**Background**

A survey company maps quarries, farms and the edges of towns. It has no runway, and multicopters run flat before a site is covered. It needs an electric blended-wing drone that takes off and lands vertically and flies the survey on its wing. The maker is a small drone workshop.

**Goals**

- Carry 2 kg, including the company's own mapping camera. The camera is 70 × 100 × 44 mm, has a lens 50 mm across that looks straight down, and is held by two M3 screws 80 mm apart.
- Hover for 3 minutes and cruise for 30 minutes at 20 m/s or more, with a fifth of the charge left.
- In cruise, stay under 60 dB(A) on the ground from 100 m up.
- Still hover if one battery fails.
- One action from outside must stop everything that spins.

**Constraints**

- 30 aircraft a year, at no more than €15,000 each in parts and labour.
- Take-off mass under 25 kg, the limit of the flight rules that the company works under.
- Ready to fly: span up to 3.5 m, height up to 0.6 m.
- For the van it comes apart into pieces no larger than 1.8 × 1.0 m.
- It stands on gravel and mown grass. Nothing that spins may come within 100 mm of the ground.
- Flight load 3.8 g. Landing load 3 g, with a quarter of that sideways.
- It flies in dry weather, but may stand in dew.
- The workshop can't laminate fibre, and can't print a piece longer than 500 mm.

The designer's answer:

**What it must lift**

I budget 19.2 kg for the aircraft without payload. Without laminated shells it may come to 21.2 kg, an estimate to be checked on the scales, so I size for 23.2 kg with payload, or 228 N. At 3.8 g the wing carries 865 N. A 3 g landing is 683 N.

**Six rotors below, two fans behind**

Rotors that tilt for cruise would save separate cruise drives, but they need loaded pivots, and large open blades would keep turning over the houses. I keep lift and cruise apart.

For lift I take a stock folding 22 inch carbon propeller, 559 mm across, which gives 61 N at 5,600 rpm. Four would each carry 57 N in hover and leave almost nothing to steer with. Six carry 38 N each, and 366 N in all is 1.6 times the weight. They hang under the wing in a hexagon, with neighbours turning opposite ways. The closest centres are about 710 mm apart, so the tips clear by about 150 mm.

Each motor drives its propeller without gears. Full thrust takes 1.5 N m against a peak of 1.65. On average, hover takes 1.5 × 38/61 = 0.93 N m against a continuous 1.0. The front pair needs more, as the check below shows.

For cruise, one open 450 mm propeller would be more efficient. With its centre about 350 mm up behind the tail it would keep the height limit and the ground clearance, but its blades would turn in the open, with nothing between them and the houses below. Two ducted fans of 166 mm bore fit above the tail, and the wing stands between their rotors and the ground. At 8,000 rpm their tips move at only 69 m/s. The price is charge: for 19 N of drag at 22 m/s the jets leave at about 34 m/s, so the ideal efficiency is 2/(1 + 34/22) = 79%. Each fan needs about 0.5 N m, and its motor is rated at 0.74.

**Charge and balance**

Hover takes about 430 W at each shaft, or 68 A at 44.4 V with 85% efficiency. I estimate 23 A in cruise. Three minutes and thirty minutes take 3.4 + 11.5 = 14.9 Ah. Two packs of 11 Ah cover that, and one alone can feed the hover. Each has its own plug, 100 A fuse and solid-state switch.

The packs weigh 4.9 kg together, so they set the balance. They ride in the nose on a sled, which puts the balance point near x 616, measured from the tail. That is 45 mm ahead of the wing's neutral point. The rotors' centre is at x 573, so the front pair works harder than the rear.

**A wing without laminating**

Printed skins would need at least three glued sections for each wing. Moulded carbon is closed to this shop, and bought-in shells would take too much of the €15,000. I form 1 mm ASA sheet over plugs and trim it on the router, which suits 30 sets a year. Such skins can't carry the wing alone, so 2 mm phenolic ribs and spar webs stand inside, and bought carbon strips run unbroken along both skins.

At y 640 the lift further out gives about 66 N m, with no relief from the wing's own weight. The front caps are 10 × 1.5 mm and lie 56 mm apart. If they carried all of it they would see 66,000/(56 × 15) = 79 MPa, which is low for carbon.

The wings slide onto two carbon tubes, 25 and 16 mm thick. The root moment is about 111 N m. On the front tube alone, with a section modulus of 435 mm³, that is 255 MPa. The front tube has 0.1 mm of play and locates the wing. The rear one has 0.3 mm in the wing, which allows for small errors in the spacing of the pair. A screwed lock over the seam keeps each wing on.

An elevon would be 516 mm long, so it is printed in two halves and joined with dowels. Its hinge is an aramid tape on the upper skin. I estimate 0.43 N m at 30 m/s and full throw. The 24 mm servo arm drives a 39.5 mm horn, so the servo sees 0.26 N m and stalls at 1.05.

**Standing on the ground**

The fin doubles as the rear leg, with an aluminium skid in its foot. The forward leg is laser-cut from 8 mm 7075 plate. It takes 355 N with 89 N sideways. At its socket, 250 mm up, the side load gives 22,200/341 = 65 MPa, and about 80 MPa with the rest. At 4 mm the side load alone would give 260 MPa and move the foot by almost 40 mm. Two carbon rods at y ±1,156 keep the wings level.

**Small pieces in short runs**

Pylons, hard points, nacelles, fin and fittings are sintered PA12. Their curved seats follow the skin and would each need a mould otherwise. The lift motors' mounts are milled aluminium, because they also draw heat from the controllers. Each fan's motor sits in a turned aluminium tube that gives its heat to the jet. The fan rotor's bore is reamed from the blade tips, as the tip gap is only 1 mm, and the rotor is then balanced on its motor. Motors, controllers, propellers, servos and sensors are stock items.

**Leads, assembly and service**

A power board feeds eight fused outputs. Leads run through windows in the frames, down the hollow pylons and up the fans' saddles. Root holes of 18 mm let a pylon pass over its drive's plug. Each wing's plug meets a floating socket in the body as the wing slides home. The controls take their supply ahead of the main fuses and switches, so a blown main fuse doesn't cut them. The arming plug behind the hatch is the key for both switches, and pulling it stops every drive. The autopilot can open both switches too, over the leads that report their current.

The body frame is slotted together and bonded into the lower shell, then closed with the upper shell. Wings are built on their lower skins. Boards and autopilot go in through the openings of the hatch and the service cover. Then come joiners, wings, legs, lift drives, fans, propellers and packs. The camera sits on four dampers over its lens hole. For service, each lift drive leaves its pylon by its side screws, and each fan leaves the tail by four bolts.

**Check against the brief**

- Payload 2 kg: missed. The lift is there, at 1.6 times the weight, and the plate holds the camera, but the other 1.6 kg has no fixing. A second plate near the balance point must hold it, against 1.6 × 9.81 × 3.8 = 60 N. The company has still to give that load's size and screw holes. Then the plate's place has to be worked out, clear of the leads over the power tray and of the packs, which come out through the same bay. With the payload at x 677 the front rotors carry about 44 N and ask for 1.08 N m, 8% over their continuous rating. That stays open: the motor's maker must confirm the load at 25 kg, given below, for three minutes, or the front pair needs stronger motors. Motor temperature is to be tested too.
- Endurance and speed: to be tested. By calculation at 22 m/s, 32% is left, or 28% after half a minute of transition at 105 A.
- Noise: to be tested.
- Hover on one battery: met, 68 A through a 100 A fuse, or 76 A with the parachute on board. Transition at 105 A or more is not allowed on one pack. If one fails in cruise, the autopilot stops the fans before the rotors take the weight, and if one fails in transition, at once, which keeps the current near 76 A.
- Making safe: met by a guarded stop on the pilot's transmitter. It makes the autopilot open both switches, and no drive has another supply, so all eight stop. The arming plug alone would miss this, as whoever pulls it leans in over turning rotors. If the radio link is lost on the ground, the autopilot opens both switches by itself. The elevons' servos stay live.
- Mass: 23.2 kg by estimate, to be weighed. The parachute, the second plate and stronger outrigger rods may bring it close to 25 kg. Hover then takes 68 × (25/23.2)^1.5 = 76 A, cruise about 23 × 25/23.2 = 24.8 A and transition 105 + 8 = 113 A. That is 3.8 + 12.4 + 0.9 = 17.1 Ah, so about 22% of the charge is left. Full thrust is 366/245 = 1.5 times the weight, and the front rotors ask for 1.08 × 25/23.2 = 1.16 N m, 16% over their continuous rating. The tests are to be done at that weight.
- Span 3.16 m and height 0.51 m: met.
- Van: met. The body is about 1.43 × 0.80 m and a wing about 1.54 × 0.7 m, with the joiner tubes drawn out and the blades folded.
- Ground clearance: met. The rear rotors' tips are about 130 mm up, and still over 120 mm when the aircraft leans on one foot.
- 3.8 g: not shown yet. At 25 kg the caps see 79 × 25/23.2 = 85 MPa and the front joiner 255 × 25/23.2 = 275 MPa. Their makers have still to give the strengths to set against these, and a proof load is to be done.
- Landing: missed when one foot touches first, as the outrigger rods aren't sized for that. At 25 kg a 3 g landing is 3 × 25 × 9.81 = 736 N, and how much of that reaches the foot has to be worked out. A level landing is to be tested. The forward leg's plate holds: at 25 kg it sees 80 × 25/23.2 = 86 MPa, against a yield of over 450. The PA12 shoe that takes its moment has still to be worked out. The fin's thin walls have an estimated margin of only 1.6 against buckling, so they need a drop test.
- Dew: not shown. The boards have no varnish yet, and neither the hatch nor the service cover has a gasket. Varnish and gaskets must be added, and then tested.
- Cost: not costed. Formed sheet, stock carbon sections, stock drives and printing without moulds serve it, but parts and labour must be added up against the €15,000 before release.
- Workshop: met. It laminates nothing, and the longest printed piece, an inner nose strip, is about 480 mm.

I don't claim controlled flight with a lift drive out. That could drop 23 kg on someone, and nothing prevents it yet. A parachute must be added within what the second plate and stronger rods leave of the 1.8 kg under the mass limit, and the ground kept clear wherever the aircraft is too low for it to open. Its size, its opening height and the points that take its pull have to be worked out. A foot also touches at about 0.7° of bank, so a landing must be level. Wind won't always allow that, so the rods and their sockets must be sized and drop-tested for landing on one foot first.

The model below doesn't have the second plate, the parachute, the varnish, the gaskets or the stronger rods and sockets yet. All of them hold up its release.

design.py (build123d, millimetres) builds the pieces and their assembly, and ends with product, the parts list, where each made piece names the folder of its shop programs. Its other words: bodies: what moves as one, the first standing still; joins: how the copies of a body hold; joints: a tree, each at 0 in the pose drawn; stops: copies that meet at the end of a range; loops: pins that close a linkage; springs: their two ends; cables: drawn only; order: each copy with the way it comes from, and how far; show: about six seconds of the product at work; yearly: how many are made in a year; spec: the ratings, loads, sizes and flows of such a product; drives: what moves each axis; tools: tool points with their payload; balances: it walks, flies, swims or balances. Part 1 of 4:

FILE: design.py
"""Blended-wing VTOL drone: six lift rotors under the wing, two ducted cruise fans on the tail, two elevons."""

import math
from bisect import bisect
from functools import cache

from build123d import *


# ---------------------------------------------------------------- blended wing
# x forward from the tail, y to the left, z up. One row a station: y, leading edge x and z,
# trailing edge x and z, then the fullness of the upper and of the lower side from nose to tail.
WING_ROWS = [
    (0, 1383, 374, -2, 279, 255, 255, 375, 160, 165, 225, 270, 190),
    (100, 1332, 371, -1, 280, 230, 255, 365, 95, 145, 205, 245, 140),
    (200, 1210, 366, 8, 281, 185, 245, 310, 25, 120, 180, 195, 85),
    (300, 1058, 357, 60, 283, 140, 215, 210, 25, 105, 155, 145, 55),
    (402, 900, 344, 143, 289, 112, 195, 135, 65, 98, 125, 100, 50),
    (500, 790, 334, 162, 293, 100, 148, 110, 65, 86, 92, 72, 46),
    (600, 721, 329, 160, 295, 92, 120, 92, 60, 76, 72, 56, 42),
    (700, 660, 326, 147, 296, 84, 104, 80, 55, 68, 62, 50, 40),
    (800, 599, 323, 123, 297, 76, 93, 72, 50, 62, 56, 46, 38),
    (1057, 444, 314, 46, 302, 60, 72, 57, 42, 50, 48, 42, 38),
    (1320, 286, 303, -34, 311, 46, 54, 44, 33, 42, 46, 42, 40),
    (1580, 129, 292, -113, 320, 32, 32, 28, 22, 36, 46, 46, 44),
]
ROOT_Y = 402  # the wings part from the body here
TIP_Y = 1550
TIP_ROWS = [(0.2, 1), (8, 1), (16, 1), (23, 0.96), (28, 0.86), (30, 0.72)]  # beyond TIP_Y, share of the thickness
NOSE_X = 1352  # seam of the nose cap
WALL = 1.0
GLUE = 0.15
SEAM = 0.2
PAINT_T = 0.06
ROOM = WALL + GLUE
EDGE_HALF = WALL + 0.1
CHORD_STEPS = 20
SKY = 600  # above everything
M3_CLEAR, M4_CLEAR = 3.4, 4.5
INSERT_D, INSERT_L = 5, 6  # M4 heat-set insert
WASHERS = {3: (7, 0.5), 4: (9, 0.8)}  # ISO 7089: outside, thickness
SKIN_PLAY = 1  # round a boss that passes a formed skin; sealant fills it

# ---------------------------------------------------------------- openings and fittings on top
HATCH_CORNERS = [(490, 228, 50), (968, 166, 116)]  # x, half width, radius
COVER_X, COVER_SIZE, COVER_R = 338, (166, 586), 28
COVER_SCREWS = [(COVER_X + dx, y) for dx in (-68, 68) for y in (-273, -95, 95, 273)]
PANEL_GAP = 1.5
SILL_LAP, HATCH_LIP, COVER_LIP = 16, 10, 24
DECK_CORNERS = [(-20, 390), (102, 390), (248, 294)]
DECK_GAP, DECK_LAP, DECK_LAP_X = 0.6, (24, 1.2), 150  # the filled seam, and the strip under it
HINGE_X, HINGE_Y, HINGE_Z = 969, 64, 453.5
LEAF_L, LEAF_W, KNUCKLE_D, KNUCKLE_W, LEAF_DROP, HINGE_PIN = 28, 16, 6, 6, 1.5, 2
HATCH_OPEN = 105
LATCH_X, GNSS_X, ARMING_X = 538, 372, 466
BEZEL_D, BEZEL_T, WELL_D, WELL_HOLE = 62, 2.5, 42, 44
BOLT_W, BOLT_T, BOLT_Z, BOLT_REACH, BOLT_TRAVEL, BOLT_PIN_X = 12, 5, -13, 45.5, 8, -6
BOLT_RAMP, BOLT_PLAY, BOLT_SLOT_H = (7, 18), 0.7, 12
FINGER_PIN = (3, 12)
SPRING_D, SPRING_WIRE, SPRING_FITTED, SPRING_FREE = 4.5, 0.4, 18, 24
ARMING_BODY, ARMING_HOLE = (22, 11), (26, 14)
ARMING_PIN, LAMP_AT, LAMP_D = 3.5, (464, -23), 5
BEZEL_RING_D = 49
LOCK_X, LOCK_SIZE, HOOK_X = 437, (66, 32, 8), 629
ANCHOR, ANCHOR_BOSS_D, ANCHOR_BOSS_H = (20, 12, 18), 10, 8
HOOK_WIRE, HOOK_R, HOOK_NECK_R, HOOK_NECK, HOOK_SHANK, HOOK_CURL, HOOK_THREAD = 4, 9, 6, 60, 14, 265, 10

# ---------------------------------------------------------------- frames; all of them
WEB = 2
FIT = 0.1
WEB_MARGIN = 11
LONGERON_Y, LONGERON_X = 112, (60, 1290)
LONGERON_DIP = [(233, 322), (425, 352), (992, 352)]
LONGERON_WINDOWS = [(378, 68), (464, 50), (640, 120), (795, 90), (915, 90), (1082, 120), (1222, 70)]  # middle, length
CAP, CAP_BORE, CAPS = 6, 4, {"rear": (234, 190), "middle": (428, 294), "front": (728, 260)}  # carbon tubes on the longerons' free edges: from x, length
INNER_Y = LONGERON_Y - WEB / 2 - FIT
BAY_Z = 352  # the frames' top under the hatch
ROOT_RIB_Y = ROOT_Y - SEAM - WEB / 2
BAY_Y = ROOT_RIB_Y - WEB / 2 - FIT
BULKHEADS = {  # x, half width, windows
    "tail": (225, 340, [(0, 36), (72, 36), (227, 130)]),
    "rear": (425, BAY_Y, [(0, 180), (195, 120), (325, 100)]),
    "middle": (725, BAY_Y, [(0, 66), (175, 80), (322, 110)]),
    "front": (1000, 318, [(195, 120)]),
    "nose": (1170, 208, [(0, 32), (70, 52), (152, 40)]),
}
MIDDLE_DIP_Y = 228
TRAYS = {"avionics": (320, 400, 274), "power": (556, 724 - FIT, 266)}  # from x, to x, underside z
BEARER_X = 636  # under the power tray
SLED_X, SLED_Z, SLED_W, SLED_TONGUE, SLED_SCREW_X = (924, 1168), 312, 190, (8, 20), 934
SLED_DOOR, SLED_WINDOW, SLED_GUIDE = (195, 78), (56, 24), (38, 18.5, 14)
GRIP_WALL, GRIP_LOOP, GRIP_BAR, GRIP_SCREWS = (140, 16), (37, 66, 30), 7, (21, 59)
HANDLE_W = 25
RAIL_Y, RAIL_LAP_Z, RAIL_WINDOWS = 46, 288, [(785, 80), (875, 60)]
LATCH_FRAME_X, LATCH_FRAME_Z, LATCH_ARCH = 498.5, 326, (170, 38)
HATCH_BOWS, BOW_H = {"rear": (570, 200), "middle": (750, 176), "front": (932, 122)}, 16  # x, half width
STRINGER_Y, STRINGER_X, STAY_X, STAY_LOOP_Z = 105, (510, 942), 860, 276
TAB, TAB_IN = 24, 24
JOINERS = {"front": (540, 324, 25), "rear": (305, 306, 16)}  # x, z, diameter
# All sockets are bonded on one pair of ground mandrels. The front joiner enters first and locates the wing; the rear one has play for the pitch.
TUBE_WALL, TUBE_PLAY, REAR_TUBE_PLAY, TUBE_LEAD, PLUG_DEEP = 1, 0.1, 0.3, 0.6, 5
SOCKET_END_Y = {"front": 656, "rear": 636}
JOINER_L = {name: 2 * (y - PLUG_DEEP - FIT) for name, y in SOCKET_END_Y.items()}
ROOT_PLUG_X, ROOT_PLUG_Z, PACK_PLUG_Y, PACK_PLUG_Z = 610, 325, 78, 333
PANEL_PLUG, PLUG_FLANGE, SERVO_PLUG = (40, 16, 18), (48, 24, 2), (8, 5, 3.5)
DRIVE_PLUG = (16, 8.2, 16)  # XT60 with a signal contact
ROOT_WINDOWS = [(365, 50), (485, 50), (790, 110)]
WING_RIBS = [  # y, windows
    (ROOT_Y + SEAM + WEB / 2, ROOT_WINDOWS), (630, [(445, 50), (628, 50)]), (783, [(385, 130), (553, 40)]), (936, [(315, 140)]),
    (1052, [(265, 120)]), (1300, [(150, 90)]), (TIP_Y - WEB / 2, [(38, 30)]),
]
FRONT_SPAR = [(699, 406), (92, 1546)]  # at 23% of the outer wing's chord
SPAR_WIRE_Y = 530
REAR_SPAR_AHEAD = 13  # of the elevon's hinge
RIB_NOSE, RIB_TAIL = 12, 55  # ribs end short of the edges
SPAR_Y = (ROOT_Y + SEAM + WEB + FIT, TIP_Y - WEB - FIT)  # from the root rib's face to the tip rib's
# Unbroken carbon strips along both skins: the spars' caps carry the bending, and the stringers keep the skin from buckling.
STRIPS = {  # share of the way from front to rear spar, side, width, thickness, outer end y
    "upper front cap": (0, 1, 10, 1.5, SPAR_Y[1]), "lower front cap": (0, -1, 10, 1.5, SPAR_Y[1]),
    "upper rear cap": (1, 1, 8, 1, SPAR_Y[1]), "lower rear cap": (1, -1, 8, 1, SPAR_Y[1]),
    "upper front stringer": (1 / 3, 1, 3, 3, 1310), "lower front stringer": (1 / 3, -1, 3, 3, 1056),
    "upper rear stringer": (2 / 3, 1, 3, 3, 1310), "lower rear stringer": (2 / 3, -1, 3, 3, 1056),
}
CLEAT_LEG, CLEAT_T, CLEAT_H = 16, 2.5, {"front": 40, "rear": 22}
NOSE_STRIPS = {"bow": (82, 250), "shoulder": (252, 399), "inner": (405, 783), "middle": (786, 1164), "outer": (1167, 1545)}  # from y, to y
NOSE_LAP, NOSE_STRIP_T = RIB_NOSE - 1.3, (2, 1.4)  # thickness in x at the nose, in z at the edges
PAD_RIB, CHEEK_T, CHEEK_WAYS = (7, 6.5), 2.5, {"rear": (214, 24, 11), "outer": (500, 24, 20)}  # for the leads: x, length, height
CHEEK_BRACES = {"rear": 275, "front": 850, "fin": 130, "leg": 1208}  # x of a web between tall cheeks
PAD_T, BOSS_D, BOSS_H, SEAT_DROP, DRIVER_D, SKIN_HOLE = 3, 11, 11, 5, 8, 7
WIRE_HOLES = {"rear": 19, "outer": 19, "front": 19, "fin": 16}  # a pylon goes on and comes off over its drive's XT60 plug
WASHER_WAY = WASHERS[4][0] + 0.6

# ---------------------------------------------------------------- elevons
HINGE_LINE = [(159, 1060), (-26, TIP_Y)]
ELEVON_Y = [1063.5, 1305, 1546.5]  # two halves, to fit the powder bed
ELEVON_GAP, ELEVON_BEVEL, ELEVON_THROW, ELEVON_WALL = 0.8, 21, 17, 1.0
ELEVON_DOWEL, ELEVON_DOWEL_AFT, ELEVON_DOWEL_L = 5, (22, 42), 16
TAPE_W, TAPE_T = 20, 0.2
FENCE_Y, FENCE_T = 1056, 4
FENCE = [(37, 330), (151, 327), (166, 319), (150, 291), (37, 272)]
LIGHT_X, LIGHT = 0, (20, 8, 19)
# The linkage, from the hinge line at LINK_Y, forward, outward and up
LINK_Y = 1125
SERVO_AT, SERVO_ARM, HORN_PIN = (75, -8.5, -15), 24, (-6, -39)
SERVO_CASE, SERVO_OFFSET, SERVO_EARS = (30, 10, 35), 7, 37
EYE_D, EYE_W, BALL_D, HORN_T = 8, 5, 4.8, 4
SERVO_BAY_AT, SERVO_BAY, SERVO_BAY_SCREWS = (70, -20), (74, 64), (63, 48)

# ---------------------------------------------------------------- lift drives
LIFT = {"rear": (103, 371, 191, 0, -4, 0), "outer": (573, 909, 252, 4, 0, 180), "front": (1044, 365, 252, 5, 0, 180)}  # motor base x, y, z, cant outward, lean forward, heading
ROTOR_ANGLES = [9, 138, 120, 61, 97, 83]  # rear, outer, front; left before right
ROTOR_HANDS = [-1, 1, 1, -1, -1, 1]  # 1: anticlockwise from above
# Pylon rows from the motor base: z, from x, to x, the radii at both ends.
REAR_PYLON = [(0, -33, 118, 21, 21), (18, -34, 119, 21, 21), (34, -27, 122, 16, 20), (52, -12, 128, 10, 18), (72, 6, 150, 7, 18), (88, 17, 178, 7, 19), (104, 28, 202, 8, 20)]
ARM_PYLON = [(0, -30, 78, 21, 21), (17, -29, 79, 21, 21), (30, -21, 92, 20, 20), (44, 0, 118, 19, 19), (58, 24, 156, 19, 18), (74, 54, 192, 18, 18), (88, 82, 204, 17, 17), (104, 122, 210, 14, 14)]
OUTER_PYLON_ROWS = 6
COLLAR_X, COLLAR_Z, COLLAR_R = 912, 341, 23
PYLON_WALL = 1.8
# Bolted roots: y, the screws' x, their half spacing, the wire hole's x and y, the pad from x, to x, from y, to y
ROOTS = {
    "rear": (371, (197, 239), 9, (218, 371), (184, 285, 342, BAY_Y)),
    "outer": (912, (458, 476), 9, (496, 910), (446, 520, 894, 935 - FIT)),
    "front": (371, (882, 904), 9, (924, 366), (835, 915, 345, BAY_Y)),
    "fin": (0, (150, 205), 21, (180, 0), (40, 224 - FIT, -31, 31)),
    "leg": (0, (1190, 1226), 17, None, (1171 + FIT, 1250, -28, 28)),
}
MOUNT_W, MOUNT_H, MOUNT_WALL, MOUNT_FLOOR = 37, 17, 3.5, 4
MOUNTS = {"rear": (-8, 76, (-6, 18, 73)), "arm": (-8, 57, (-3, 57))}  # centres of the round ends, side screws
SIDE_SCREW_Z, PYLON_FOOT_W = 11.5, 42
MOUNT_WIRE, MOUNT_WIRE_D, HOUSING_SCREWS = (35, -8), 10, (42, 62)
VENTS, VENT_D = [(48, -9.5), (57.5, -9.5), (52, -0.5), (61, 9.5)], 7  # the rotor draws air down the pylon, past the controller
MOTOR_PCD, HUB_PCD, PILOT_D, PILOT_H = 30, 18, 6, 3  # the motors' standard faces: 4 x M4 and M3 round a pilot
# Outrunners: bell diameter, height, base diameter, base height, stator diameter, stack, bearing bore, outside, width
LIFT_MOTOR = (64, 34, 44, 8.5, 56, 14, 8, 16, 5)
FAN_MOTOR = (50, 48, 44, 7, 41, 25, 8, 16, 5)
BELL_WINDOWS, BELL_WINDOW_D, BASE_WINDOW_D = 8, 7, 8
LIFT_ESC, LIFT_ESC_X, LIFT_PLUG_X = (40, 11, 24), {"rear": 39, "arm": 36}, 36  # it lies between the side screws' tips
LIFT_ESC_Y = MOUNT_W / 2 - MOUNT_WALL - FIT - LIFT_ESC[1] / 2  # its broad face lies on the mount's wall
HOUSING_R, HOUSING_WALL, HOUSING_ROOF, HOUSING_SKIRT, BELL_ROOM = 36, 1.5, 2.5, 8, 33.5
ARM_HOUSING_H, REAR_HOUSING_H = 41, 30
REAR_HOUSING = [(-66, 14), (-20, 27), (20, 27), (97, 22)]  # x, half width
ROOF_HOLES, ROOF_HOLE_D = [(-17, 22), (-2, 26.5)], 5
SPACER_D, SPACER_H = 28, 15
PIVOT_R, YOKE_MIDDLE_R, YOKE_END_R, YOKE_T, CLAMP_T, CLAMP_HOLE = 22, 15, 11, 5, 3, 6.5
BUSH_D, FRICTION_WASHER, BLADE_ROOT_T, BLADE_ROOT_W, BLADE_ROOT_L = 8, (18, 0.5), 12, 22, 14
BUSH_L = BLADE_ROOT_T + 2 * FRICTION_WASHER[1]
BLADE_ROWS = [  # 22 x 7.2 inch: radius, chord, twist, thickness, rise
    (34, 17, 0, 10, 0), (44, 26, 6, 11, 0), (60, 37, 19, 9, -1), (85, 47, 19, 6.8, -1.5), (120, 46, 14, 5.4, -1),
    (160, 40, 10, 4.6, 0.5), (200, 33, 8, 3.8, 2), (240, 25, 7, 2.9, 4.5), (265, 18, 6, 2.1, 6), (279.5, 11, 6, 1.5, 7),
]

# ---------------------------------------------------------------- cruise fans; z runs forward from the nozzle's exit
FAN_AT, FAN_LEAN = (-44, 227, 404), 1.5
NOZZLE_OUT = [(79, 0), (87.5, 38), (93.5, 73)]
COWL_OUT = [(93.5, 73), (98, 106), (100, 138), (98.5, 165), (94, 187), (88, 198)]
LIP_IN = [(84.2, 194), (83, 186), (83, 178)]
COWL_SEAM = (0.8, 0.25)  # width, depth
NACELLE_WALL, DUCT_R, DUCT_WALL, HUB_R, HUB_WALL, TIP_GAP = 1.2, 83, 1.6, 28, 1.8, 1
HUB_Z, FAN_SEAT_Z, FAN_SEAT_T, FAN_Z = (78, 149), 118, 4, (150, 180)
SPIGOT_D, SPIGOT_Z, SPIGOT_BORE, MOTOR_BORE, SEAT_HOLE, LEAD_HOLE = 53, 116, 50, 52, 14, 18  # the motor tube
BALANCE_POCKETS, BALANCE_PCD, BALANCE_POCKET = 16, 45, (3, 2.5)
VANES, VANE_Z, VANE_CHORD, VANE_T, WIRE_VANE_T, VANE_LEAN, VANE_WAY = 5, 104, 42, 4, 15, 7, (17.5, 9.5)
FAN_BLADES = 9
FAN_BLADE_ROWS = [(24, 27, 58, 3.6), (44, 32, 45, 3.1), (64, 36, 35, 2.5), (85, 38, 28, 1.9)]  # radius, chord, twist, thickness
CONE = [(7, 13), (15.5, 34), (24, 57), (HUB_R, HUB_Z[0])]
CONE_SCREW_R, CONE_LUG = 22, 5.5
CONE_VENTS, CONE_VENT, CONE_VENT_Z = 6, (12, 5), 56
SPINNER = [(HUB_R, FAN_Z[1]), (24.5, 192), (16, 203), (5, 208)]
INLETS, INLET_D, INLET_PCD = 6, 8, 23
FAN_PLATE_T, FAN_CLAMP_D, FAN_CLAMP_T, FAN_STEM_D, FAN_CLAMP_L = 4, 26, 3, 10, 28
FAN_ESC_D, FAN_ESC_H, FAN_ESC_PLATE = 34, 16, 2
SADDLE_ROWS = [(272, 22, 190, 22, 66, 8.5), (284, 8, 170, 17, 53, 8), (296, -6, 157, 15, 47, 6), (312, -26, 153, 19, 46, 3), (331, -42, 152, 28, 48, 1)]  # as for pylons, and the slope
SADDLE_FLANGE, SADDLE_FLANGE_T = (44, 179, 24, 61), 1  # from x, to x, the radii at both ends
SADDLE_WALL, SADDLE_SEAT, SADDLE_SEAT_D = 2.5, 3, 12.5
SADDLE_BOLTS, SADDLE_BOLT_Y = [(62, 20), (130, 35)], 24  # x, length
SADDLE_WAY_X, SADDLE_WAY, FAN_WEDGE = 122, (56, 18), (46, 84)
FAN_PLUG_X, FAN_PLUG_Z = 138, 289

# ---------------------------------------------------------------- fin, leg and outriggers
FIN_TE_X = -2
FIN_ROWS = [(31, 67, 15), (80, 111, 17), (134, 159, 20), (173, 197, 22), (216, 246, 24), (241, 296, 25), (262, 345, 26), (284, 365, 26)]  # z, leading edge x, thickness
FIN_WALL, FLANGE_T = 1.4, {"fin": 8, "leg": 11}
FIN_WEBS, FIN_WEB_T = [(30, 12), (52, 21), (ROOTS["fin"][1][1], 0)], 2  # x at the ground, rake; they stiffen the walls from the skid to the root screws
FIN_WEB_HOLE, FIN_WEB_HOLES = (14, 6), (90, 37, 5)  # let the powder out: length, width; first, pitch, count
POD_AT, POD, POD_DIP, FIN_CAMERA, FIN_LENS_D = (184, 150), (66, 30, 38), 10, 19, 14
POD_BEZEL, POD_SCREW_AT, POD_SCREW_SINK = (13, 22, 31), (25, 12.5), (4.6, 1.8)
SKID_D, SKID_L, SKID_X, SKID_RAKE = 10, 84, 33, 39
LEG_T = 8
LEG_BACK = [(1192, 290), (1192, 245), (1191, 170), (1190, 105), (1185, 60), (1173, 29), (1152, 4)]
LEG_FRONT = [(1224, 290), (1224, 245), (1222, 170), (1219, 105), (1212, 57), (1195, 23), (1166, 0)]
LEG_BOLTS = [(1208, 279), (1208, 259)]
SHOE, SHOE_Z, LEG_PLAY = (44, 22), 250, 0.3  # the socket's walls take the leg's moment, and the bolts only keep it in
OUTRIGGER_AT, OUTRIGGER_RAKE, ROD_D, ROD_TOP, ROD_L, SOCKET_D = (363, 1156, 16), 5, 5, 305, 300, 16
SOCKET_ARM_T, SOCKET_PAD_L = 4, 36
FOOT = [(8, 31), (-17, 31), (-17, 6), (-41, 3), (-41, -3), (8, -6)]
FOOT_T, FOOT_SCREW = 13, (-6, 21)

# ---------------------------------------------------------------- equipment; all of it
# The packs lie in the nose: that puts the balance point ahead of the wing's neutral point, x 571, by 5% of the mean chord.
PACK, PACK_X, PACK_Y = (206, 91, 64), 1065, 46
STRAP_X, STRAP_W, STRAP_T = (1020, 1115), 20, 1.5
BOARD_T, STANDOFF, NUT_HOLE = 1.6, 8, 4.2
POWER_BOARD, POWER_BOARD_AT = (72, 170), (596, 0)
REGULATOR_BOARD, REGULATOR_BOARD_AT = (74, 110), (357, 50)
BOARD_HOLE, BOARD_HOLE_IN = 3.2, 5
MIDDLE_POSTS = {POWER_BOARD: [(31, 0), (-31, -10)]}  # beside the terminals
POWER_OUTPUTS = {"fan": (-22, 44), "rear": (-22, 64), "outer": (22, 64), "front": (22, 44)}  # on the board, mirrored for the right side
POWER_INPUTS, POWER_LAMP, POWER_SENSE = [(13, 0), (-13, 0)], (-27, -24), (-27, 24)
STUD_PINS, STUD_PITCH, STUD_HOLE = 5, 2.54, 1.5  # press-fit terminal M6, 250 A
REGULATOR_PLUGS = {"left in": (-21, -49), "right in": (-9, -49), "left wing": (-2, 50), "right wing": (14, 50), "avionics": (2, -49), "video": (12, -49), "camera": (22, -49), "standby": (31, -30)}
PAYLOAD_PLATE, PAYLOAD_AT, PAYLOAD_DAMPER_D = (76, 128), (677, 0), 9
CAMERA, LENS_D, LENS_L, CAMERA_SCREW_Y = (70, 100, 44), 50, 32, 40
AUTOPILOT, AUTOPILOT_AT, DAMPER_T = (62, 42, 20), (357, -32), 4
RADIO, RADIO_AT = (57, 30, 13), (357, -71)
VIDEO, VIDEO_AT = (36, 20, 9), (350, -99)
RANGEFINDER, RANGEFINDER_AT, RANGEFINDER_HOLE = (20, 36, 16), (590, 0), (26, 42)
FUSE, FUSE_AT, FUSE_HOLES, FUSE_EAR_T = (46, 24, 20), (680, 80), 56, 2.5
SWITCH, SWITCH_AT = (65, 16, 30), (678, 102)
TAP_FUSE, TAP_FUSE_AT = (30, 12, 10), (92, 312)  # y and z on the middle bulkhead
AIRSPEED, AIRSPEED_AT = (24, 16, 10), (855, 332)  # x and z on the left longeron
PITOT_AT, PITOT_D, PITOT_L, PITOT_SHANK, STATIC_BACK = (1256, 150, 314), 4, 120, (9, 20), 24  # from the mouth of the mast's socket
MAST_X, MAST, MAST_FOOT, MAST_WAY, MAST_SOCKET = 1221, (34, 12), (44, 24), (24, 8), (14, 52)
NOSE_POCKET, NOSE_WALL = 17, 3


# ================================================================ the wing's surface
@cache
def _row_bends():
    """Second derivatives of the fair curves that run through the rows, level at the centre line."""
    ys = [row[0] for row in WING_ROWS]
    columns = []
    for values in list(zip(*WING_ROWS))[1:]:
        bends = [0.0] * len(ys)
        for _ in range(40):
            bends[0] = 3 * (values[1] - values[0]) / ys[1] ** 2 - bends[1] / 2
            for k in range(1, len(ys) - 1):
                a, b = ys[k] - ys[k - 1], ys[k + 1] - ys[k]
                kink = (values[k + 1] - values[k]) / b - (values[k] - values[k - 1]) / a
                bends[k] = (6 * kink - a * bends[k - 1] - b * bends[k + 1]) / (2 * (a + b))
        columns.append((values, bends))
    return ys, columns


@cache
def station(y):
    """The wing's row at any y."""
    ys, columns = _row_bends()
    k = min(bisect(ys, abs(y)), len(ys) - 1) - 1
    h = ys[k + 1] - ys[k]
    t = (abs(y) - ys[k]) / h
    return [(1 - t) * v[k] + t * v[k + 1] - t * (1 - t) * h * h / 6 * ((2 - t) * m[k] + (1 + t) * m[k + 1]) for v, m in columns]


def _outer(u, y, side):
    le_x, le_z, te_x, te_z, *full = station(y)
    s = u * u
    weight = sum(w * math.comb(3, k) * s**k * (1 - s) ** (3 - k) for k, w in enumerate(full[:4] if side > 0 else full[4:]))
    return Vector(le_x + (te_x - le_x) * s, y, le_z + (te_z - le_z) * s + side * (u * (1 - s) * weight + EDGE_HALF * s))


def skin_point(u, y, side, depth=0.0):
    """A point of the upper (side 1) or lower (-1) skin, depth below its face; u runs from 0 at the leading edge to 1 at the trailing edge."""
    point = _outer(u, y, side)
    if not depth:
        return point
    normal = (_outer(u, y + 0.5, side) - _outer(u, y - 0.5, side)).cross(_outer(u + 0.001, y, side) - _outer(u - 0.001, y, side)).normalized() * side
    return point - Vector(normal.X, 0, normal.Z) * (depth / (1 - normal.Y**2))


def skin_u(x, y, side=1, depth=0.0):
    le_x, _, te_x = station(y)[:3]
    aim = x
    for _ in range(8 if depth else 1):
        u = math.sqrt(max((le_x - aim) / (le_x - te_x), 0))
        aim += x - skin_point(u, y, side, depth).X
    return u


def skin_z(x, y, side=1, depth=0.0):
    return skin_point(skin_u(x, y, side, depth), y, side, depth).Z


def skin_edge(y, side, depth, u0=0.0, u1=1.0):
    points = [skin_point(u0 + (u1 - u0) * k / CHORD_STEPS, y, side, depth) for k in range(CHORD_STEPS + 1)]
    return Edge.make_spline(points, parameters=list(range(CHORD_STEPS + 1)))


def spaced(a, b, steps):
    return [a + (b - a) * k / steps for k in range(steps + 1)]


def lines(*points):
    return [Edge.make_line(p, q) for p, q in zip(points, points[1:])]


def between(a, b):
    """The outline that two curves enclose."""
    return Wire([a, Edge.make_line(a @ 1, b @ 1), b, *([Edge.make_line(b @ 0, a @ 0)] if (a @ 0 - b @ 0).length > 1e-5 else [])])


def shell_inside(y, side):
    return skin_edge(y, side, WALL, GLUE / 2 / station(y)[4 if side > 0 else 8], skin_u(station(y)[2], y, side, WALL))


BODY_STATIONS = spaced(SEAM - ROOT_Y, ROOT_Y - SEAM, 36)
WING_STATIONS = spaced(ROOT_Y + SEAM, TIP_Y, 40)


def shell(side, stations):
    """An upper or lower skin, with the narrow trimmed land at its leading edge."""
    sections = []
    for y in stations:
        outer, inner = skin_edge(y, side, 0, 1.3 * WALL / station(y)[4 if side > 0 else 8]), shell_inside(y, side)
        sections.append(Wire([outer, *lines(outer @ 1, inner @ 1), inner, *lines(inner @ 0, Vector((outer @ 0).X, y, (inner @ 0).Z), outer @ 0)]))
    return Solid.make_loft(sections)


def patch_edge(y, side, depth, x0, x1):
    le_x, _, te_x = station(y)[:3]
    return skin_edge(y, side, depth, skin_u(min(x1, le_x - RIB_NOSE), y, side, depth), skin_u(max(x0, te_x), y, side, depth))


def patch(side, outer, inner, x0, x1, y0, y1):
    """A layer that follows the skin between two depths."""
    return Solid.make_loft([between(patch_edge(y, side, outer, x0, x1), patch_edge(y, side, inner, x0, x1)) for y in spaced(y0, y1, max(4, round((y1 - y0) / 22)))])


def wing_solid(depth, y0, y1, u1=1.0):
    """All that lies deeper than depth under the skin."""
    return Solid.make_loft([between(skin_edge(y, 1, depth, 0, u1), skin_edge(y, -1, depth, 0, u1)) for y in spaced(y0, y1, 8)])


def on_skin(x, y, depth=0.0):
    """A place on the upper skin, its z square to it."""
    along, across = Vector(2, 0, skin_z(x + 1, y) - skin_z(x - 1, y)), Vector(0, 2, skin_z(x, y + 1) - skin_z(x, y - 1))
    return Plane((x, y, skin_z(x, y)), along, along.cross(across)).location * Pos(0, 0, -depth)


# ================================================================ shared shapes
def flip(v):
    return Vector(Vector(v).X, -Vector(v).Y, Vector(v).Z)


def both(*places):
    """The places on the left side, then their twins on the right."""
    planes = [Plane(place) for place in places]
    return [*places, *(Plane(flip(p.origin), flip(p.x_dir), flip(p.z_dir)).location for p in planes)]


def mirrored(left):
    with BuildPart() as right:
        add(left)
        mirror(about=Plane.XZ, mode=Mode.REPLACE)
    return right.part


def largest(part):
    return part.solids().sort_by(SortBy.VOLUME)[-1]


def post(x, y, z0, z1, d):
    return Solid.make_cylinder(d / 2, z1 - z0, Plane((x, y, z0)))


def corners(size, inset=0.0):
    return [(i * (size[0] / 2 - inset), j * (size[1] / 2 - inset)) for i in (-1, 1) for j in (-1, 1)]


def circle_of(d, count, start=0):
    return [(d / 2 * math.cos(a), d / 2 * math.sin(a)) for a in (math.radians(start + 360 * k / count) for k in range(count))]


def even(rows, steps):
    """Rows at even steps of their first size, on curves that never overshoot."""
    rates = [[(v - u) / (b[0] - a[0]) for u, v in zip(a, b)] for a, b in zip(rows, rows[1:])]
    slopes = [rates[0], *([2 * p * q / (p + q) if p * q > 0 else 0 for p, q in zip(a, b)] for a, b in zip(rates, rates[1:])), rates[-1]]
    out = []
    for at in spaced(rows[0][0], rows[-1][0], steps):
        k = min(bisect([r[0] for r in rows], at), len(rows) - 1) - 1
        h = rows[k + 1][0] - rows[k][0]
        t = (at - rows[k][0]) / h
        out.append([(1 + 2 * t) * (1 - t) ** 2 * a + t * (1 - t) ** 2 * h * p + t * t * (3 - 2 * t) * b + t * t * (t - 1) * h * q for a, b, p, q in zip(rows[k], rows[k + 1], slopes[k], slopes[k + 1])])
    return out


def drop(z, x0, x1, r0, r1):
    """A level outline of two round ends and their tangents."""
    a, b = x0 + r0, x1 - r1
    c = (r0 - r1) / (b - a)
    s = math.sqrt(1 - c * c)
    p, q = Vector(a + r0 * c, r0 * s, z), Vector(b + r1 * c, r1 * s, z)
    return Wire([Edge.make_three_point_arc(p, (x0, 0, z), flip(p)), *lines(flip(p), flip(q)), Edge.make_three_point_arc(flip(q), (x1, 0, z), q), *lines(q, p)])


def foil(chord, thick, camber=0.0, edge=0.9, lead=0.4):
    """An aerofoil in XY, its nose at x = lead * chord, with a blunt trailing edge."""
    points = []
    for u in spaced(-1, 1, 16):
        s = u * u
        points.append(Vector(chord * (lead - s), 1.3 * (thick - edge / 3) * u * (1 - s) + edge / 2 * u * abs(u) + 4 * camber * chord * s * (1 - s)))
    return Wire([Edge.make_spline(points, parameters=list(range(17))), *lines(points[-1], points[0])])


UP = (Align.CENTER, Align.CENTER, Align.MIN)
DOWN = (Align.CENTER, Align.CENTER, Align.MAX)
OVER = Rot(180, 0, 0)


# ================================================================ places that several pieces share
def lift_place(kind):
    x, y, z, cant, lean, heading = LIFT[kind]
    return Pos(x, y, z) * Rot(-cant, lean, 0) * Rot(0, 0, heading)


def root_screws(kind):
    """Where the four screws of a bolted root pass the lower skin."""
    y, xs, half = ROOTS[kind][:3]
    return [(x, y + dy, skin_z(x, y + dy, -1)) for x in xs for dy in (-half, half)]


def root_posts(kind, z0, z1, d):
    return [post(x, y, z + z0, z + z1, d) for x, y, z in root_screws(kind)]


def saddle_bolts():
    """x, y, the z of the head's seat and of the insert's mouth."""
    return [(x, y, skin_z(x, y, -1) - SADDLE_SEAT, skin_z(x, y, -1) - SADDLE_SEAT + length - INSERT_L) for x, length in SADDLE_BOLTS for y in (FAN_AT[1] - SADDLE_BOLT_Y, FAN_AT[1] + SADDLE_BOLT_Y)]


def x_on(line, y):
    (x0, y0), (x1, y1) = line
    return x0 + (x1 - x0) * (y - y0) / (y1 - y0)


def mid_z(x, y):
    return (skin_z(x, y) + skin_z(x, y, -1)) / 2


FAN_PLACE = Pos(*FAN_AT) * Rot(0, 90 - FAN_LEAN, 0)  # its x points down
HINGE_IN, HINGE_OUT = (Vector(x, y, skin_z(x, y)) for x, y in HINGE_LINE)
HINGE_WAY = (HINGE_OUT - HINGE_IN).normalized()
LINK_AHEAD = HINGE_WAY.cross(Vector(0, 0, 1)).normalized()
LINK = Plane(HINGE_IN + HINGE_WAY * ((LINK_Y - HINGE_IN.Y) / HINGE_WAY.Y), LINK_AHEAD, LINK_AHEAD.cross(HINGE_WAY)).location
REAR_SPAR = [(x_on(HINGE_LINE, y) + REAR_SPAR_AHEAD, y) for _, y in FRONT_SPAR]
SPARS = {"front": FRONT_SPAR, "rear": REAR_SPAR}
BAY_MIDDLE = (LINK * Pos(*SERVO_BAY_AT, SERVO_AT[2])).position
SERVO_BAY_PLACE = Plane((BAY_MIDDLE.X, BAY_MIDDLE.Y, 0), LINK_AHEAD, (0, 0, 1)).location
BAY_SCREWS = [(p.X, p.Y, skin_z(p.X, p.Y, -1)) for p in ((SERVO_BAY_PLACE * Pos(x, y)).position for x, y in corners(SERVO_BAY_SCREWS))]
SERVO_PLACE = LINK * Pos(*SERVO_AT) * Rot(-90, 0, 0)
SERVO_SOCKET = Pos(-SERVO_OFFSET, 0, -SERVO_CASE[2]) * OVER
SERVO_EAR_PLACES = [LINK * Pos(SERVO_AT[0] - SERVO_OFFSET + dx, SERVO_AT[1] - SERVO_CASE[2] / 2, SERVO_AT[2]) for dx in (-SERVO_EARS / 2, SERVO_EARS / 2)]
ANCHOR_OFF = SEAM + WEB + FIT + ANCHOR[1] / 2
LOCK_Z = skin_z(LOCK_X, ROOT_Y) + 2
HOOK_AT = (HOOK_X, ROOT_Y - ANCHOR_OFF, skin_z(HOOK_X, ROOT_Y - ANCHOR_OFF) + 0.5)
OUTRIGGER = Pos(*OUTRIGGER_AT) * Rot(0, -OUTRIGGER_RAKE, 0)
ROD_ENTRY = (OUTRIGGER * Pos(0, 0, ROD_TOP - 28)).position
FOOT_PLACE = OUTRIGGER * Pos(0, 0, ROD_TOP - ROD_L)
SKID_PLACE = Pos(SKID_X, 0, SKID_D / 2) * Rot(0, SKID_RAKE, 0)
POD_PLACE = Pos(POD_AT[0], 0, POD_AT[1]) * Rot(0, POD_DIP, 0)
POD_FACE = POD_PLACE * Pos(POD[0] / 2, 0, 0)
POD_SCREWS = [POD_PLACE * Pos(POD_SCREW_AT[0], s * (POD[1] / 2 - POD_SCREW_SINK[1]), up * POD_SCREW_AT[1]) * Rot(-90 * s, 0, 0) for s in (1, -1) for up in (1, -1)]
LATCH_PLACE = on_skin(LATCH_X, 0, 0.05)
SLED_SCREWS = [(SLED_SCREW_X, s * (RAIL_Y + WEB / 2 + FIT + ANCHOR[1] / 2)) for s in (1, -1)]
GRIP_X = PACK_X - PACK[0] / 2 - 0.5 - GRIP_LOOP[0] / 2
PITOT_SCREW = Pos(*PITOT_AT) * Pos(-PITOT_SHANK[1] / 2, 0, -PITOT_SHANK[0] / 2) * OVER  # at its tip
FUSE_SCREWS = [(FUSE_AT[0] + x, y) for x, y in corners((FUSE_HOLES, 2 * FUSE_AT[1]))]
STAY_Z = round(skin_z(STAY_X, STRINGER_Y, 1, ROOM) - BOW_H / 2)
LIGHT_PLACE = Pos(LIGHT_X, TIP_Y + TIP_ROWS[-1][0] - LIGHT[1] / 2 + 0.5, mid_z(LIGHT_X, TIP_Y + TIP_ROWS[-1][0])) * Rot(0, 7, 0)


# ================================================================ formed skins
def hatch_outline(grow=0.0):
    with BuildSketch() as outline:
        (x0, y0, r0), (x1, y1, r1) = HATCH_CORNERS
        Polygon((x0, -y0), (x1, -y1), (x1, y1), (x0, y0), align=None)
        fillet(outline.vertices().group_by(Axis.X)[0], r0)
        fillet(outline.vertices().group_by(Axis.X)[-1], r1)
        if grow:
            offset(amount=grow)
    return outline.sketch


def cover_outline(grow=0.0):
    with BuildSketch() as outline:
        with Locations((COVER_X, 0)):
            RectangleRounded(COVER_SIZE[0] + 2 * grow, COVER_SIZE[1] + 2 * grow, max(COVER_R + grow, 12))
    return outline.sketch


def sill_outline():
    with BuildSketch() as outline:
        add(hatch_outline(SILL_LAP))
        add(cover_outline(SILL_LAP))
        with Locations((ARMING_X, 0)):
            Rectangle(100, 300)
        fillet([v for v in outline.vertices() if abs(abs(v.Y) - 150) < 0.01 and v.X < LATCH_X], 10)
    return outline.sketch


def deck_outline(grow=0.0):
    with BuildSketch() as outline:
        Polygon(*[(x, -y) for x, y in DECK_CORNERS], *DECK_CORNERS[::-1], align=None)
        fillet(outline.vertices(), 3.5)
        if grow:
            offset(amount=grow)
    return outline.sketch


def servo_bay_outline(grow=0.0):
    with BuildSketch() as outline:
        with Locations(SERVO_BAY_PLACE):
            RectangleRounded(SERVO_BAY[0] + 2 * grow, SERVO_BAY[1] + 2 * grow, 6 + grow)
    return outline.sketch


def saddle_holes():
    with BuildSketch() as holes:
        with Locations(*[(x, s * y) for x, y, _, _ in saddle_bolts() for s in (1, -1)]):
            Circle(SKIN_HOLE / 2)
        with Locations((SADDLE_WAY_X, FAN_AT[1]), (SADDLE_WAY_X, -FAN_AT[1])):
            SlotOverall(*SADDLE_WAY)
    return holes.sketch


def root_holes(kinds, sides=(1,)):
    with BuildSketch() as holes:
        for kind in kinds:
            for s in sides if ROOTS[kind][0] else (1,):
                with Locations(*[(x, s * y) for x, y, _ in root_screws(kind)]):
                    Circle(SKIN_HOLE / 2)
                if wire := ROOTS[kind][3]:
                    with Locations((wire[0], s * wire[1])):
                        Circle(WIRE_HOLES[kind] / 2)
    return holes.sketch


def panel_blank(outline, outer):
    box = outline.bounding_box()
    return patch(1, outer, outer + WALL, box.min.X - 5, box.max.X + 5, box.min.Y - 5, box.max.Y + 5)


def make_upper_shell():
    with BuildPart() as skin:
        add(shell(1, BODY_STATIONS))
        split(bisect_by=Plane.YZ.offset(NOSE_X), keep=Keep.BOTTOM)
        with BuildSketch():
            add(hatch_outline())
            add(cover_outline())
            add(deck_outline(GLUE))
            with Locations((ARMING_X, 0)):
                RectangleRounded(*ARMING_HOLE, 3.5)
            with Locations(*[(x, s * (ROOT_Y - ANCHOR_OFF)) for x in (LOCK_X, HOOK_X) for s in (1, -1)]):
                Circle(ANCHOR_BOSS_D / 2 + SKIN_PLAY)
        extrude(amount=SKY, mode=Mode.SUBTRACT)
        with Locations(on_skin(*LAMP_AT)):
            Cylinder(M3_CLEAR / 2, 10, mode=Mode.SUBTRACT)
    return skin.part


def make_lower_shell():
    with BuildPart() as skin:
        add(shell(-1, BODY_STATIONS))
        split(bisect_by=Plane.YZ.offset(NOSE_X), keep=Keep.BOTTOM)
        with BuildSketch():
            add(root_holes(("rear", "front", "fin", "leg"), (1, -1)))
            with Locations(*[(x, s * y) for x, y, _, _ in saddle_bolts() for s in (1, -1)]):
                Circle(SADDLE_SEAT_D / 2 + SKIN_PLAY)
            with Locations((MAST_X, PITOT_AT[1])):
                SlotOverall(*MAST_WAY)
            with Locations(PAYLOAD_AT):
                Circle(LENS_D / 2 + 2)
            with Locations(RANGEFINDER_AT):
                RectangleRounded(*RANGEFINDER_HOLE, 4)
        extrude(amount=SKY, mode=Mode.SUBTRACT)
    return skin.part


def make_hatch():
    with BuildPart() as hatch:
        add(panel_blank(hatch_outline(), 0))
        extrude(hatch_outline(-PANEL_GAP), SKY, mode=Mode.INTERSECT)
        add(post(LATCH_X, 0, 0, SKY, WELL_HOLE), mode=Mode.SUBTRACT)
    return hatch.part


def make_service_cover():
    with BuildPart() as cover:
        add(panel_blank(cover_outline(), 0))
        extrude(cover_outline(-PANEL_GAP), SKY, mode=Mode.INTERSECT)
        add(post(GNSS_X, 0, 0, SKY, WELL_HOLE), mode=Mode.SUBTRACT)
        with Locations(*[on_skin(x, y) for x, y in COVER_SCREWS]):
            Cylinder(M3_CLEAR / 2, 10, mode=Mode.SUBTRACT)
    return cover.part


def make_sill():
    # The ledge under both openings
    with BuildPart() as sill:
        add(panel_blank(sill_outline(), ROOM))
        with BuildSketch():
            add(sill_outline())
            add(hatch_outline(-HATCH_LIP), mode=Mode.SUBTRACT)
            add(cover_outline(-COVER_LIP), mode=Mode.SUBTRACT)
            with Locations((ARMING_X, 0)):
                RectangleRounded(*ARMING_HOLE, 3.5, mode=Mode.SUBTRACT)
        extrude(amount=SKY, mode=Mode.INTERSECT)
        with Locations(*[on_skin(x, y) for x, y in (*COVER_SCREWS, LAMP_AT)]):
            Cylinder(M3_CLEAR / 2, 10, mode=Mode.SUBTRACT)
    return sill.part


def make_tail_deck():
    """The panel that carries both fans, let into the upper shell."""
    with BuildPart() as deck:
        add(panel_blank(deck_outline(), 0))
        extrude(deck_outline(GLUE - DECK_GAP), SKY, mode=Mode.INTERSECT)
        extrude(saddle_holes(), SKY, mode=Mode.SUBTRACT)
    return deck.part


@cache
def wing_skin(side):
    with BuildPart() as skin:
        add(shell(side, WING_STATIONS))
        with BuildSketch() as cuts:
            y0, y1 = HINGE_LINE[0][1], TIP_Y + 20
            Polygon((-200, y0), (x_on(HINGE_LINE, y0) + ELEVON_GAP, y0), (x_on(HINGE_LINE, y1) + ELEVON_GAP, y1), (-200, y1), align=None)
            fillet(cuts.vertices().sort_by(Axis.X)[-1], 3.2)
            if side > 0:
                with Locations((LOCK_X, ROOT_Y + ANCHOR_OFF)):
                    Circle(ANCHOR_BOSS_D / 2 + SKIN_PLAY)
            else:
                add(root_holes(("outer",)))
                add(servo_bay_outline(0.4))
                with Locations((ROD_ENTRY.X, ROD_ENTRY.Y)):
                    Circle(SKIN_HOLE / 2)
        extrude(amount=SKY, mode=Mode.SUBTRACT)
    return skin.part


def make_left_upper_skin():
    return wing_skin(1)


def make_left_lower_skin():
    return wing_skin(-1)


# ================================================================ routed frames
def web_place(origin, way):
    """An upright plate: its x runs along way from origin, its y is the height."""
    way = Vector(*way).normalized()
    return Plane(Vector(*origin), way, way.cross(Vector(0, 0, 1))).location


def rib_place(y):
    return web_place((0, y), (1, 0))


def cross_place(x):
    return web_place((x, 0), (0, 1))


def bulkhead_place(name):
    return cross_place(BULKHEADS[name][0])


def spar_place(line, side=1):
    (x0, y0), (x1, y1) = line
    return web_place((x0, side * y0), (x1 - x0, side * (y1 - y0)))


def web_room(place, s, top=ROOM, bottom=ROOM):
    """The lowest and highest z that both faces of a plate may reach."""
    spots = [(place * Pos(s, 0, t)).position for t in (-WEB / 2, WEB / 2)]
    return max(skin_z(p.X, p.Y, -1, bottom) for p in spots), min(skin_z(p.X, p.Y, 1, top) for p in spots)


def window_room(place, s, length, floor=0, ceiling=SKY):
    rooms = [web_room(place, s + k * length / 2) for k in (-1, 0, 1)]
    low, high = max(floor, *(r[0] for r in rooms)), min(ceiling, *(r[1] for r in rooms))
    margin = min(WEB_MARGIN, (high - low) / 4)
    return round(low + margin), round(high - margin)


def web_outline(place, s0, s1, top=ROOM, bottom=ROOM, deep=None):
    """From skin to skin, or only so deep under the upper one."""
    stops = [s0 + (s1 - s0) * (1 - math.cos(a)) / 2 for a in spaced(0, math.pi, 36)]
    rooms = [web_room(place, s, top, bottom) for s in stops]
    with BuildSketch() as outline:
        with BuildLine():
            low = Spline(*[(s, r[1] - deep if deep else r[0]) for s, r in zip(stops, rooms)])
            high = Spline(*[(s, r[1]) for s, r in zip(stops[::-1], rooms[::-1])])
            Line(low @ 1, high @ 0)
            Line(high @ 1, low @ 0)
        make_face()
    return outline.sketch


def window(place, s, length, floor=0, ceiling=SKY):
    low, high = window_room(place, s, length, floor, ceiling)
    with BuildSketch() as outline:
        with Locations((s, (low + high) / 2)):
            RectangleRounded(length, high - low, min(14, (high - low) / 2 - 1))
    return outline.sketch


def lap_slot(s, z, way, sweep=0.0):
    """Half of a cross lap, open upward (way 1) or downward."""
    with BuildSketch() as outline:
        with Locations((s, z + way * 98)):
            SlotOverall(200, round(WEB / math.cos(sweep) + WEB * math.tan(sweep) + 2 * FIT, 1), rotation=90)
    return outline.sketch


def lap_z(x):
    return round((skin_z(x, LONGERON_Y, -1) + min(skin_z(x, LONGERON_Y), BAY_Z if x < LONGERON_DIP[-1][0] else SKY)) / 2)


def sweep_of(line):
    return math.atan2(line[0][0] - line[1][0], line[1][1] - line[0][1])


def strip_line(share):
    return [(front + (rear - front) * share, y) for (front, y), (rear, _) in zip(FRONT_SPAR, REAR_SPAR)]


def strip_notch(name, y):
    """Lets a cap or stringer run through the edge of a rib."""
    share, side, width, thick, _ = STRIPS[name]
    x, sweep = x_on(strip_line(share), y), sweep_of(strip_line(share))
    behind, z, ahead = (skin_z(x + dx, y, side, ROOM + thick + GLUE) for dx in (-1, 0, 1))
    with BuildSketch() as outline:
        with Locations(Pos(x, z) * Rot(0, 0, math.degrees(math.atan2(ahead - behind, 2))) * Pos(0, side * 5)):
            RectangleRounded(round(width / math.cos(sweep) + WEB * math.tan(sweep) + 2.4, 1), 10, 1.05)
    return outline.sketch


def tray_tabs(name):
    x0, x1, _ = TRAYS[name]
    return [(x0 + x1) / 2] if x1 - x0 < 4 * TAB else [x0 + TAB_IN, x1 - TAB_IN]


def socket_holes():
    with BuildSketch() as holes:
        for x, z, d in JOINERS.values():
            with Locations((x, z)):
                Circle(d / 2 + TUBE_WALL + FIT / 2)
    return holes.sketch

def make_longeron():
    place = rib_place(LONGERON_Y)
    with BuildPart() as longeron:
        with BuildSketch():
            add(web_outline(place, *LONGERON_X))
            with BuildSketch(mode=Mode.SUBTRACT) as dip:
                Polygon(*LONGERON_DIP, (LONGERON_DIP[-1][0], SKY), (LONGERON_DIP[0][0], SKY), align=None)
                fillet(dip.vertices(), 3)
            for x, length in LONGERON_WINDOWS:
                floor = max([z for x0, x1, z in TRAYS.values() if x0 < x < x1], default=0)
                ceiling = min(BAY_Z, x_on([p[::-1] for p in LONGERON_DIP[:2]], x - length / 2)) if x < LONGERON_DIP[-1][0] else SKY
                add(window(place, x, length, floor, ceiling), mode=Mode.SUBTRACT)
            for x, _, _ in BULKHEADS.values():
                add(lap_slot(x, lap_z(x), 1), mode=Mode.SUBTRACT)
            add(socket_holes(), mode=Mode.SUBTRACT)
            with Locations(*[(x, TRAYS[name][2] + WEB / 2) for name in TRAYS for x in tray_tabs(name)]):
                SlotOverall(TAB + 6, WEB + 2 * FIT, mode=Mode.SUBTRACT)
        extrude(amount=WEB / 2, both=True)
    return longeron.part


def bulkhead(name):
    x, half, windows = BULKHEADS[name]
    place = bulkhead_place(name)
    with BuildPart() as frame:
        with BuildSketch():
            add(web_outline(place, -half, half, 2 * ROOM if name == "rear" else ROOM))  # the rear one carries the sill
            if name == "middle":
                with Locations((0, BAY_Z)):
                    RectangleRounded(2 * MIDDLE_DIP_Y, SKY, 25, align=(Align.CENTER, Align.MIN), mode=Mode.SUBTRACT)
                with Locations((PACK_PLUG_Y, PACK_PLUG_Z), (-PACK_PLUG_Y, PACK_PLUG_Z)):
                    RectangleRounded(PANEL_PLUG[0] + 2 * FIT, PANEL_PLUG[1] + 2 * FIT, 3, mode=Mode.SUBTRACT)
            if name == "front":
                with Locations((0, SLED_Z - 4)):
                    RectangleRounded(*SLED_DOOR, 4, align=(Align.CENTER, Align.MIN), mode=Mode.SUBTRACT)
                for y in (RAIL_Y, -RAIL_Y):
                    add(lap_slot(y, RAIL_LAP_Z, -1), mode=Mode.SUBTRACT)
            if name == "nose":  # stops the packs, and takes the sled's tongues
                with Locations((RAIL_Y, SLED_Z + WEB / 2), (-RAIL_Y, SLED_Z + WEB / 2)):
                    SlotCenterToCenter(SLED_TONGUE[1], WEB + 0.8, mode=Mode.SUBTRACT)
            for y, length in windows:
                for s in {y, -y}:
                    add(window(place, s, length, SLED_Z + 2 * WEB if name == "nose" else 0, BAY_Z if name == "middle" and y < MIDDLE_DIP_Y else SKY), mode=Mode.SUBTRACT)
            for s in (LONGERON_Y, -LONGERON_Y):
                add(lap_slot(s, lap_z(x), -1), mode=Mode.SUBTRACT)
        extrude(amount=WEB / 2, both=True)
    return frame.part


def rib(y, windows):
    place = rib_place(y)
    le_x, _, te_x = station(y)[:3]
    with BuildPart() as frame:
        with BuildSketch():
            add(web_outline(place, round(x_on(HINGE_LINE, y) + 3 if y > HINGE_LINE[0][1] else te_x + RIB_TAIL), round(le_x - RIB_NOSE)))
            for x, length in windows:
                add(window(place, x, length), mode=Mode.SUBTRACT)
            if y < SOCKET_END_Y["rear"]:
                add(socket_holes(), mode=Mode.SUBTRACT)
            if y < FRONT_SPAR[0][1]:
                with Locations((ROOT_PLUG_X, ROOT_PLUG_Z)):
                    RectangleRounded(PANEL_PLUG[0] + 2 * FIT, PANEL_PLUG[1] + 2 * FIT, 3, mode=Mode.SUBTRACT)
            elif y < FRONT_SPAR[1][1]:
                for line in (FRONT_SPAR, REAR_SPAR):
                    add(lap_slot(x_on(line, y), mid_z(x_on(line, y), y), -1, sweep_of(line)), mode=Mode.SUBTRACT)
                for name, (*_, end) in STRIPS.items():
                    if y < end:
                        add(strip_notch(name, y), mode=Mode.SUBTRACT)
        extrude(amount=WEB / 2, both=True)
    return frame.part


def spar(name, wire_y=None):
    """The shear web between two caps; it butts on the root rib, and is bonded into every rib that it crosses."""
    line, depth = SPARS[name], ROOM + STRIPS[f"upper {name} cap"][3] + FIT
    place, sweep = spar_place(line), sweep_of(line)
    corner = WEB / 2 * math.tan(sweep)
    along = lambda y: (y - line[0][1]) / math.cos(sweep)
    with BuildPart() as frame:
        with BuildSketch():
            add(web_outline(place, along(SPAR_Y[0]) + corner, along(SPAR_Y[1]) - corner, depth, depth))
            for y, _ in WING_RIBS[1:-1]:
                add(lap_slot(along(y), mid_z(x_on(line, y), y), 1, sweep), mode=Mode.SUBTRACT)
            if wire_y:
                add(window(place, along(wire_y), 50), mode=Mode.SUBTRACT)
        extrude(amount=WEB / 2, both=True)
    return frame.part


def stand_holes(size, at=(0, 0)):
    return [(at[0] + x, at[1] + y) for x, y in corners(size, BOARD_HOLE_IN) + MIDDLE_POSTS.get(size, [])]


def tray(name):
    x0, x1, _ = TRAYS[name]
    nuts = stand_holes(REGULATOR_BOARD, REGULATOR_BOARD_AT) if name == "avionics" else stand_holes(POWER_BOARD, POWER_BOARD_AT) + stand_holes(PAYLOAD_PLATE, PAYLOAD_AT) + FUSE_SCREWS
    with BuildPart() as plate:
        with BuildSketch() as outline:
            with Locations(((x0 + x1) / 2, 0)):
                Rectangle(x1 - x0, 2 * INNER_Y)
            with Locations(*[(x, 0) for x in tray_tabs(name)]):
                Rectangle(TAB, 2 * (INNER_Y + 2 * WEB))
            fillet(outline.vertices(), 1.2)
            with Locations(*nuts):
                Circle(NUT_HOLE / 2, mode=Mode.SUBTRACT)
            if name == "power":
                with Locations(PAYLOAD_AT):
                    Circle(LENS_D / 2 + 2, mode=Mode.SUBTRACT)
        extrude(amount=WEB)
    return plate.part


def make_tray_bearer():
    with BuildPart() as bearer:
        with BuildSketch():
            add(web_outline(cross_place(BEARER_X), -INNER_Y, INNER_Y))
            split(bisect_by=Plane.XZ.offset(FIT - TRAYS["power"][2]))
        extrude(amount=WEB / 2, both=True)
    return bearer.part


def make_sled_rail():
    place = rib_place(RAIL_Y)
    with BuildPart() as rail:
        with BuildSketch():
            add(web_outline(place, BULKHEADS["middle"][0] + WEB / 2 + FIT, BULKHEADS["nose"][0] - WEB / 2 - FIT))
            split(bisect_by=Plane.XZ.offset(-SLED_Z))
            for x, length in RAIL_WINDOWS:
                add(window(place, x, length, 0, SLED_Z), mode=Mode.SUBTRACT)
            add(lap_slot(BULKHEADS["front"][0], RAIL_LAP_Z, 1), mode=Mode.SUBTRACT)
            with Locations(*[(x - SLED_TONGUE[0] / 2, SLED_Z - STRAP_T - 0.5 + 15) for x in STRAP_X]):
                SlotCenterToCenter(STRAP_W + SLED_TONGUE[0] + 2, 30, mode=Mode.SUBTRACT)  # the straps drop in here
        extrude(amount=WEB / 2, both=True)
    return rail.part


def make_battery_sled():
    """Carries both packs forward under the nose."""
    x0, x1 = SLED_X
    with BuildPart() as sled:
        with BuildSketch() as outline:
            with Locations(((x0 + x1) / 2, 0)):
                Rectangle(x1 - x0, SLED_W)
            with Locations((x1, RAIL_Y), (x1, -RAIL_Y)):
                Trapezoid(SLED_TONGUE[1], SLED_TONGUE[0], 70, rotation=-90, align=(Align.CENTER, Align.MIN))
            with Locations(*[(x, s * (PACK_Y + PACK[1] / 2 + 5 - FIT)) for x in STRAP_X for s in (1, -1)]):
                Rectangle(STRAP_W + 4, 10, mode=Mode.SUBTRACT)
            fillet(outline.vertices(), 1.5)
            with Locations((sum(STRAP_X) / 2, 0)), GridLocations(0, RAIL_Y + SLED_WINDOW[1], 1, 3):
                SlotOverall(*SLED_WINDOW, mode=Mode.SUBTRACT)
            with Locations(*SLED_SCREWS):
                Circle(M4_CLEAR / 2, mode=Mode.SUBTRACT)
            with Locations((GRIP_X, 0)), Locations(*corners(GRIP_SCREWS)):
                Circle(3.2 / 2, mode=Mode.SUBTRACT)
        extrude(amount=WEB)
    return sled.part


def make_latch_frame():
    """An arch under the sill; the latch's bolt shoots into it."""
    bolt_top = Plane(LATCH_PLACE).offset(BOLT_Z + BOLT_T / 2).intersect(Axis((LATCH_FRAME_X + WEB / 2, 0, 0), (0, 0, 1))).Z
    with BuildPart() as frame:
        with BuildSketch():
            add(web_outline(cross_place(LATCH_FRAME_X), -INNER_Y, INNER_Y, 2 * ROOM))
            split(bisect_by=Plane.XZ.offset(-LATCH_FRAME_Z), keep=Keep.BOTTOM)
            with Locations((0, LATCH_FRAME_Z)):
                RectangleRounded(LATCH_ARCH[0], 2 * LATCH_ARCH[1], 20, mode=Mode.SUBTRACT)
            with Locations((0, round(bolt_top + BOLT_PLAY, 1))):
                RectangleRounded(BOLT_W + 5, BOLT_SLOT_H, 1.5, align=(Align.CENTER, Align.MAX), mode=Mode.SUBTRACT)
        extrude(amount=WEB / 2, both=True)
    return frame.part


def bow_lap_z(x):
    return skin_z(x, STRINGER_Y, 1, ROOM) - BOW_H / 2


def hatch_bow(name):
    x, half = HATCH_BOWS[name]
    with BuildPart() as bow:
        with BuildSketch():
            add(web_outline(cross_place(x), -half, half, deep=BOW_H))
            for y in (STRINGER_Y, -STRINGER_Y):
                add(lap_slot(y, bow_lap_z(x) + 0.8, 1), mode=Mode.SUBTRACT)
        extrude(amount=WEB / 2, both=True)
    return bow.part


def make_hatch_stringer():
    with BuildPart() as stringer:
        with BuildSketch():
            add(web_outline(rib_place(STRINGER_Y), *STRINGER_X, deep=BOW_H))
            for x, _ in HATCH_BOWS.values():
                add(lap_slot(x, bow_lap_z(x) - 0.8, -1), mode=Mode.SUBTRACT)
            with Locations((STAY_X, STAY_Z)):
                Circle(1.5, mode=Mode.SUBTRACT)
        extrude(amount=WEB / 2, both=True)
    return stringer.part


def make_payload_plate():
    with BuildPart() as plate:
        with BuildSketch():
            RectangleRounded(*PAYLOAD_PLATE, 5)
            Circle(LENS_D / 2 + 0.25, mode=Mode.SUBTRACT)
            with Locations(*corners(PAYLOAD_PLATE, BOARD_HOLE_IN), (0, CAMERA_SCREW_Y), (0, -CAMERA_SCREW_Y)):
                Circle(M3_CLEAR / 2, mode=Mode.SUBTRACT)
        extrude(amount=WEB)
    return plate.part


def make_body_rib():
    return rib(ROOT_RIB_Y, ROOT_WINDOWS)


def make_front_spar():
    return spar("front", SPAR_WIRE_Y)


def make_rear_spar():
    return spar("rear")


def make_tail_bulkhead():
    return bulkhead("tail")


def make_rear_bulkhead():
    return bulkhead("rear")


def make_middle_bulkhead():
    return bulkhead("middle")


def make_front_bulkhead():
    return bulkhead("front")


def make_nose_bulkhead():
    return bulkhead("nose")


def make_root_rib():
    return rib(*WING_RIBS[0])


def make_socket_rib():
    return rib(*WING_RIBS[1])
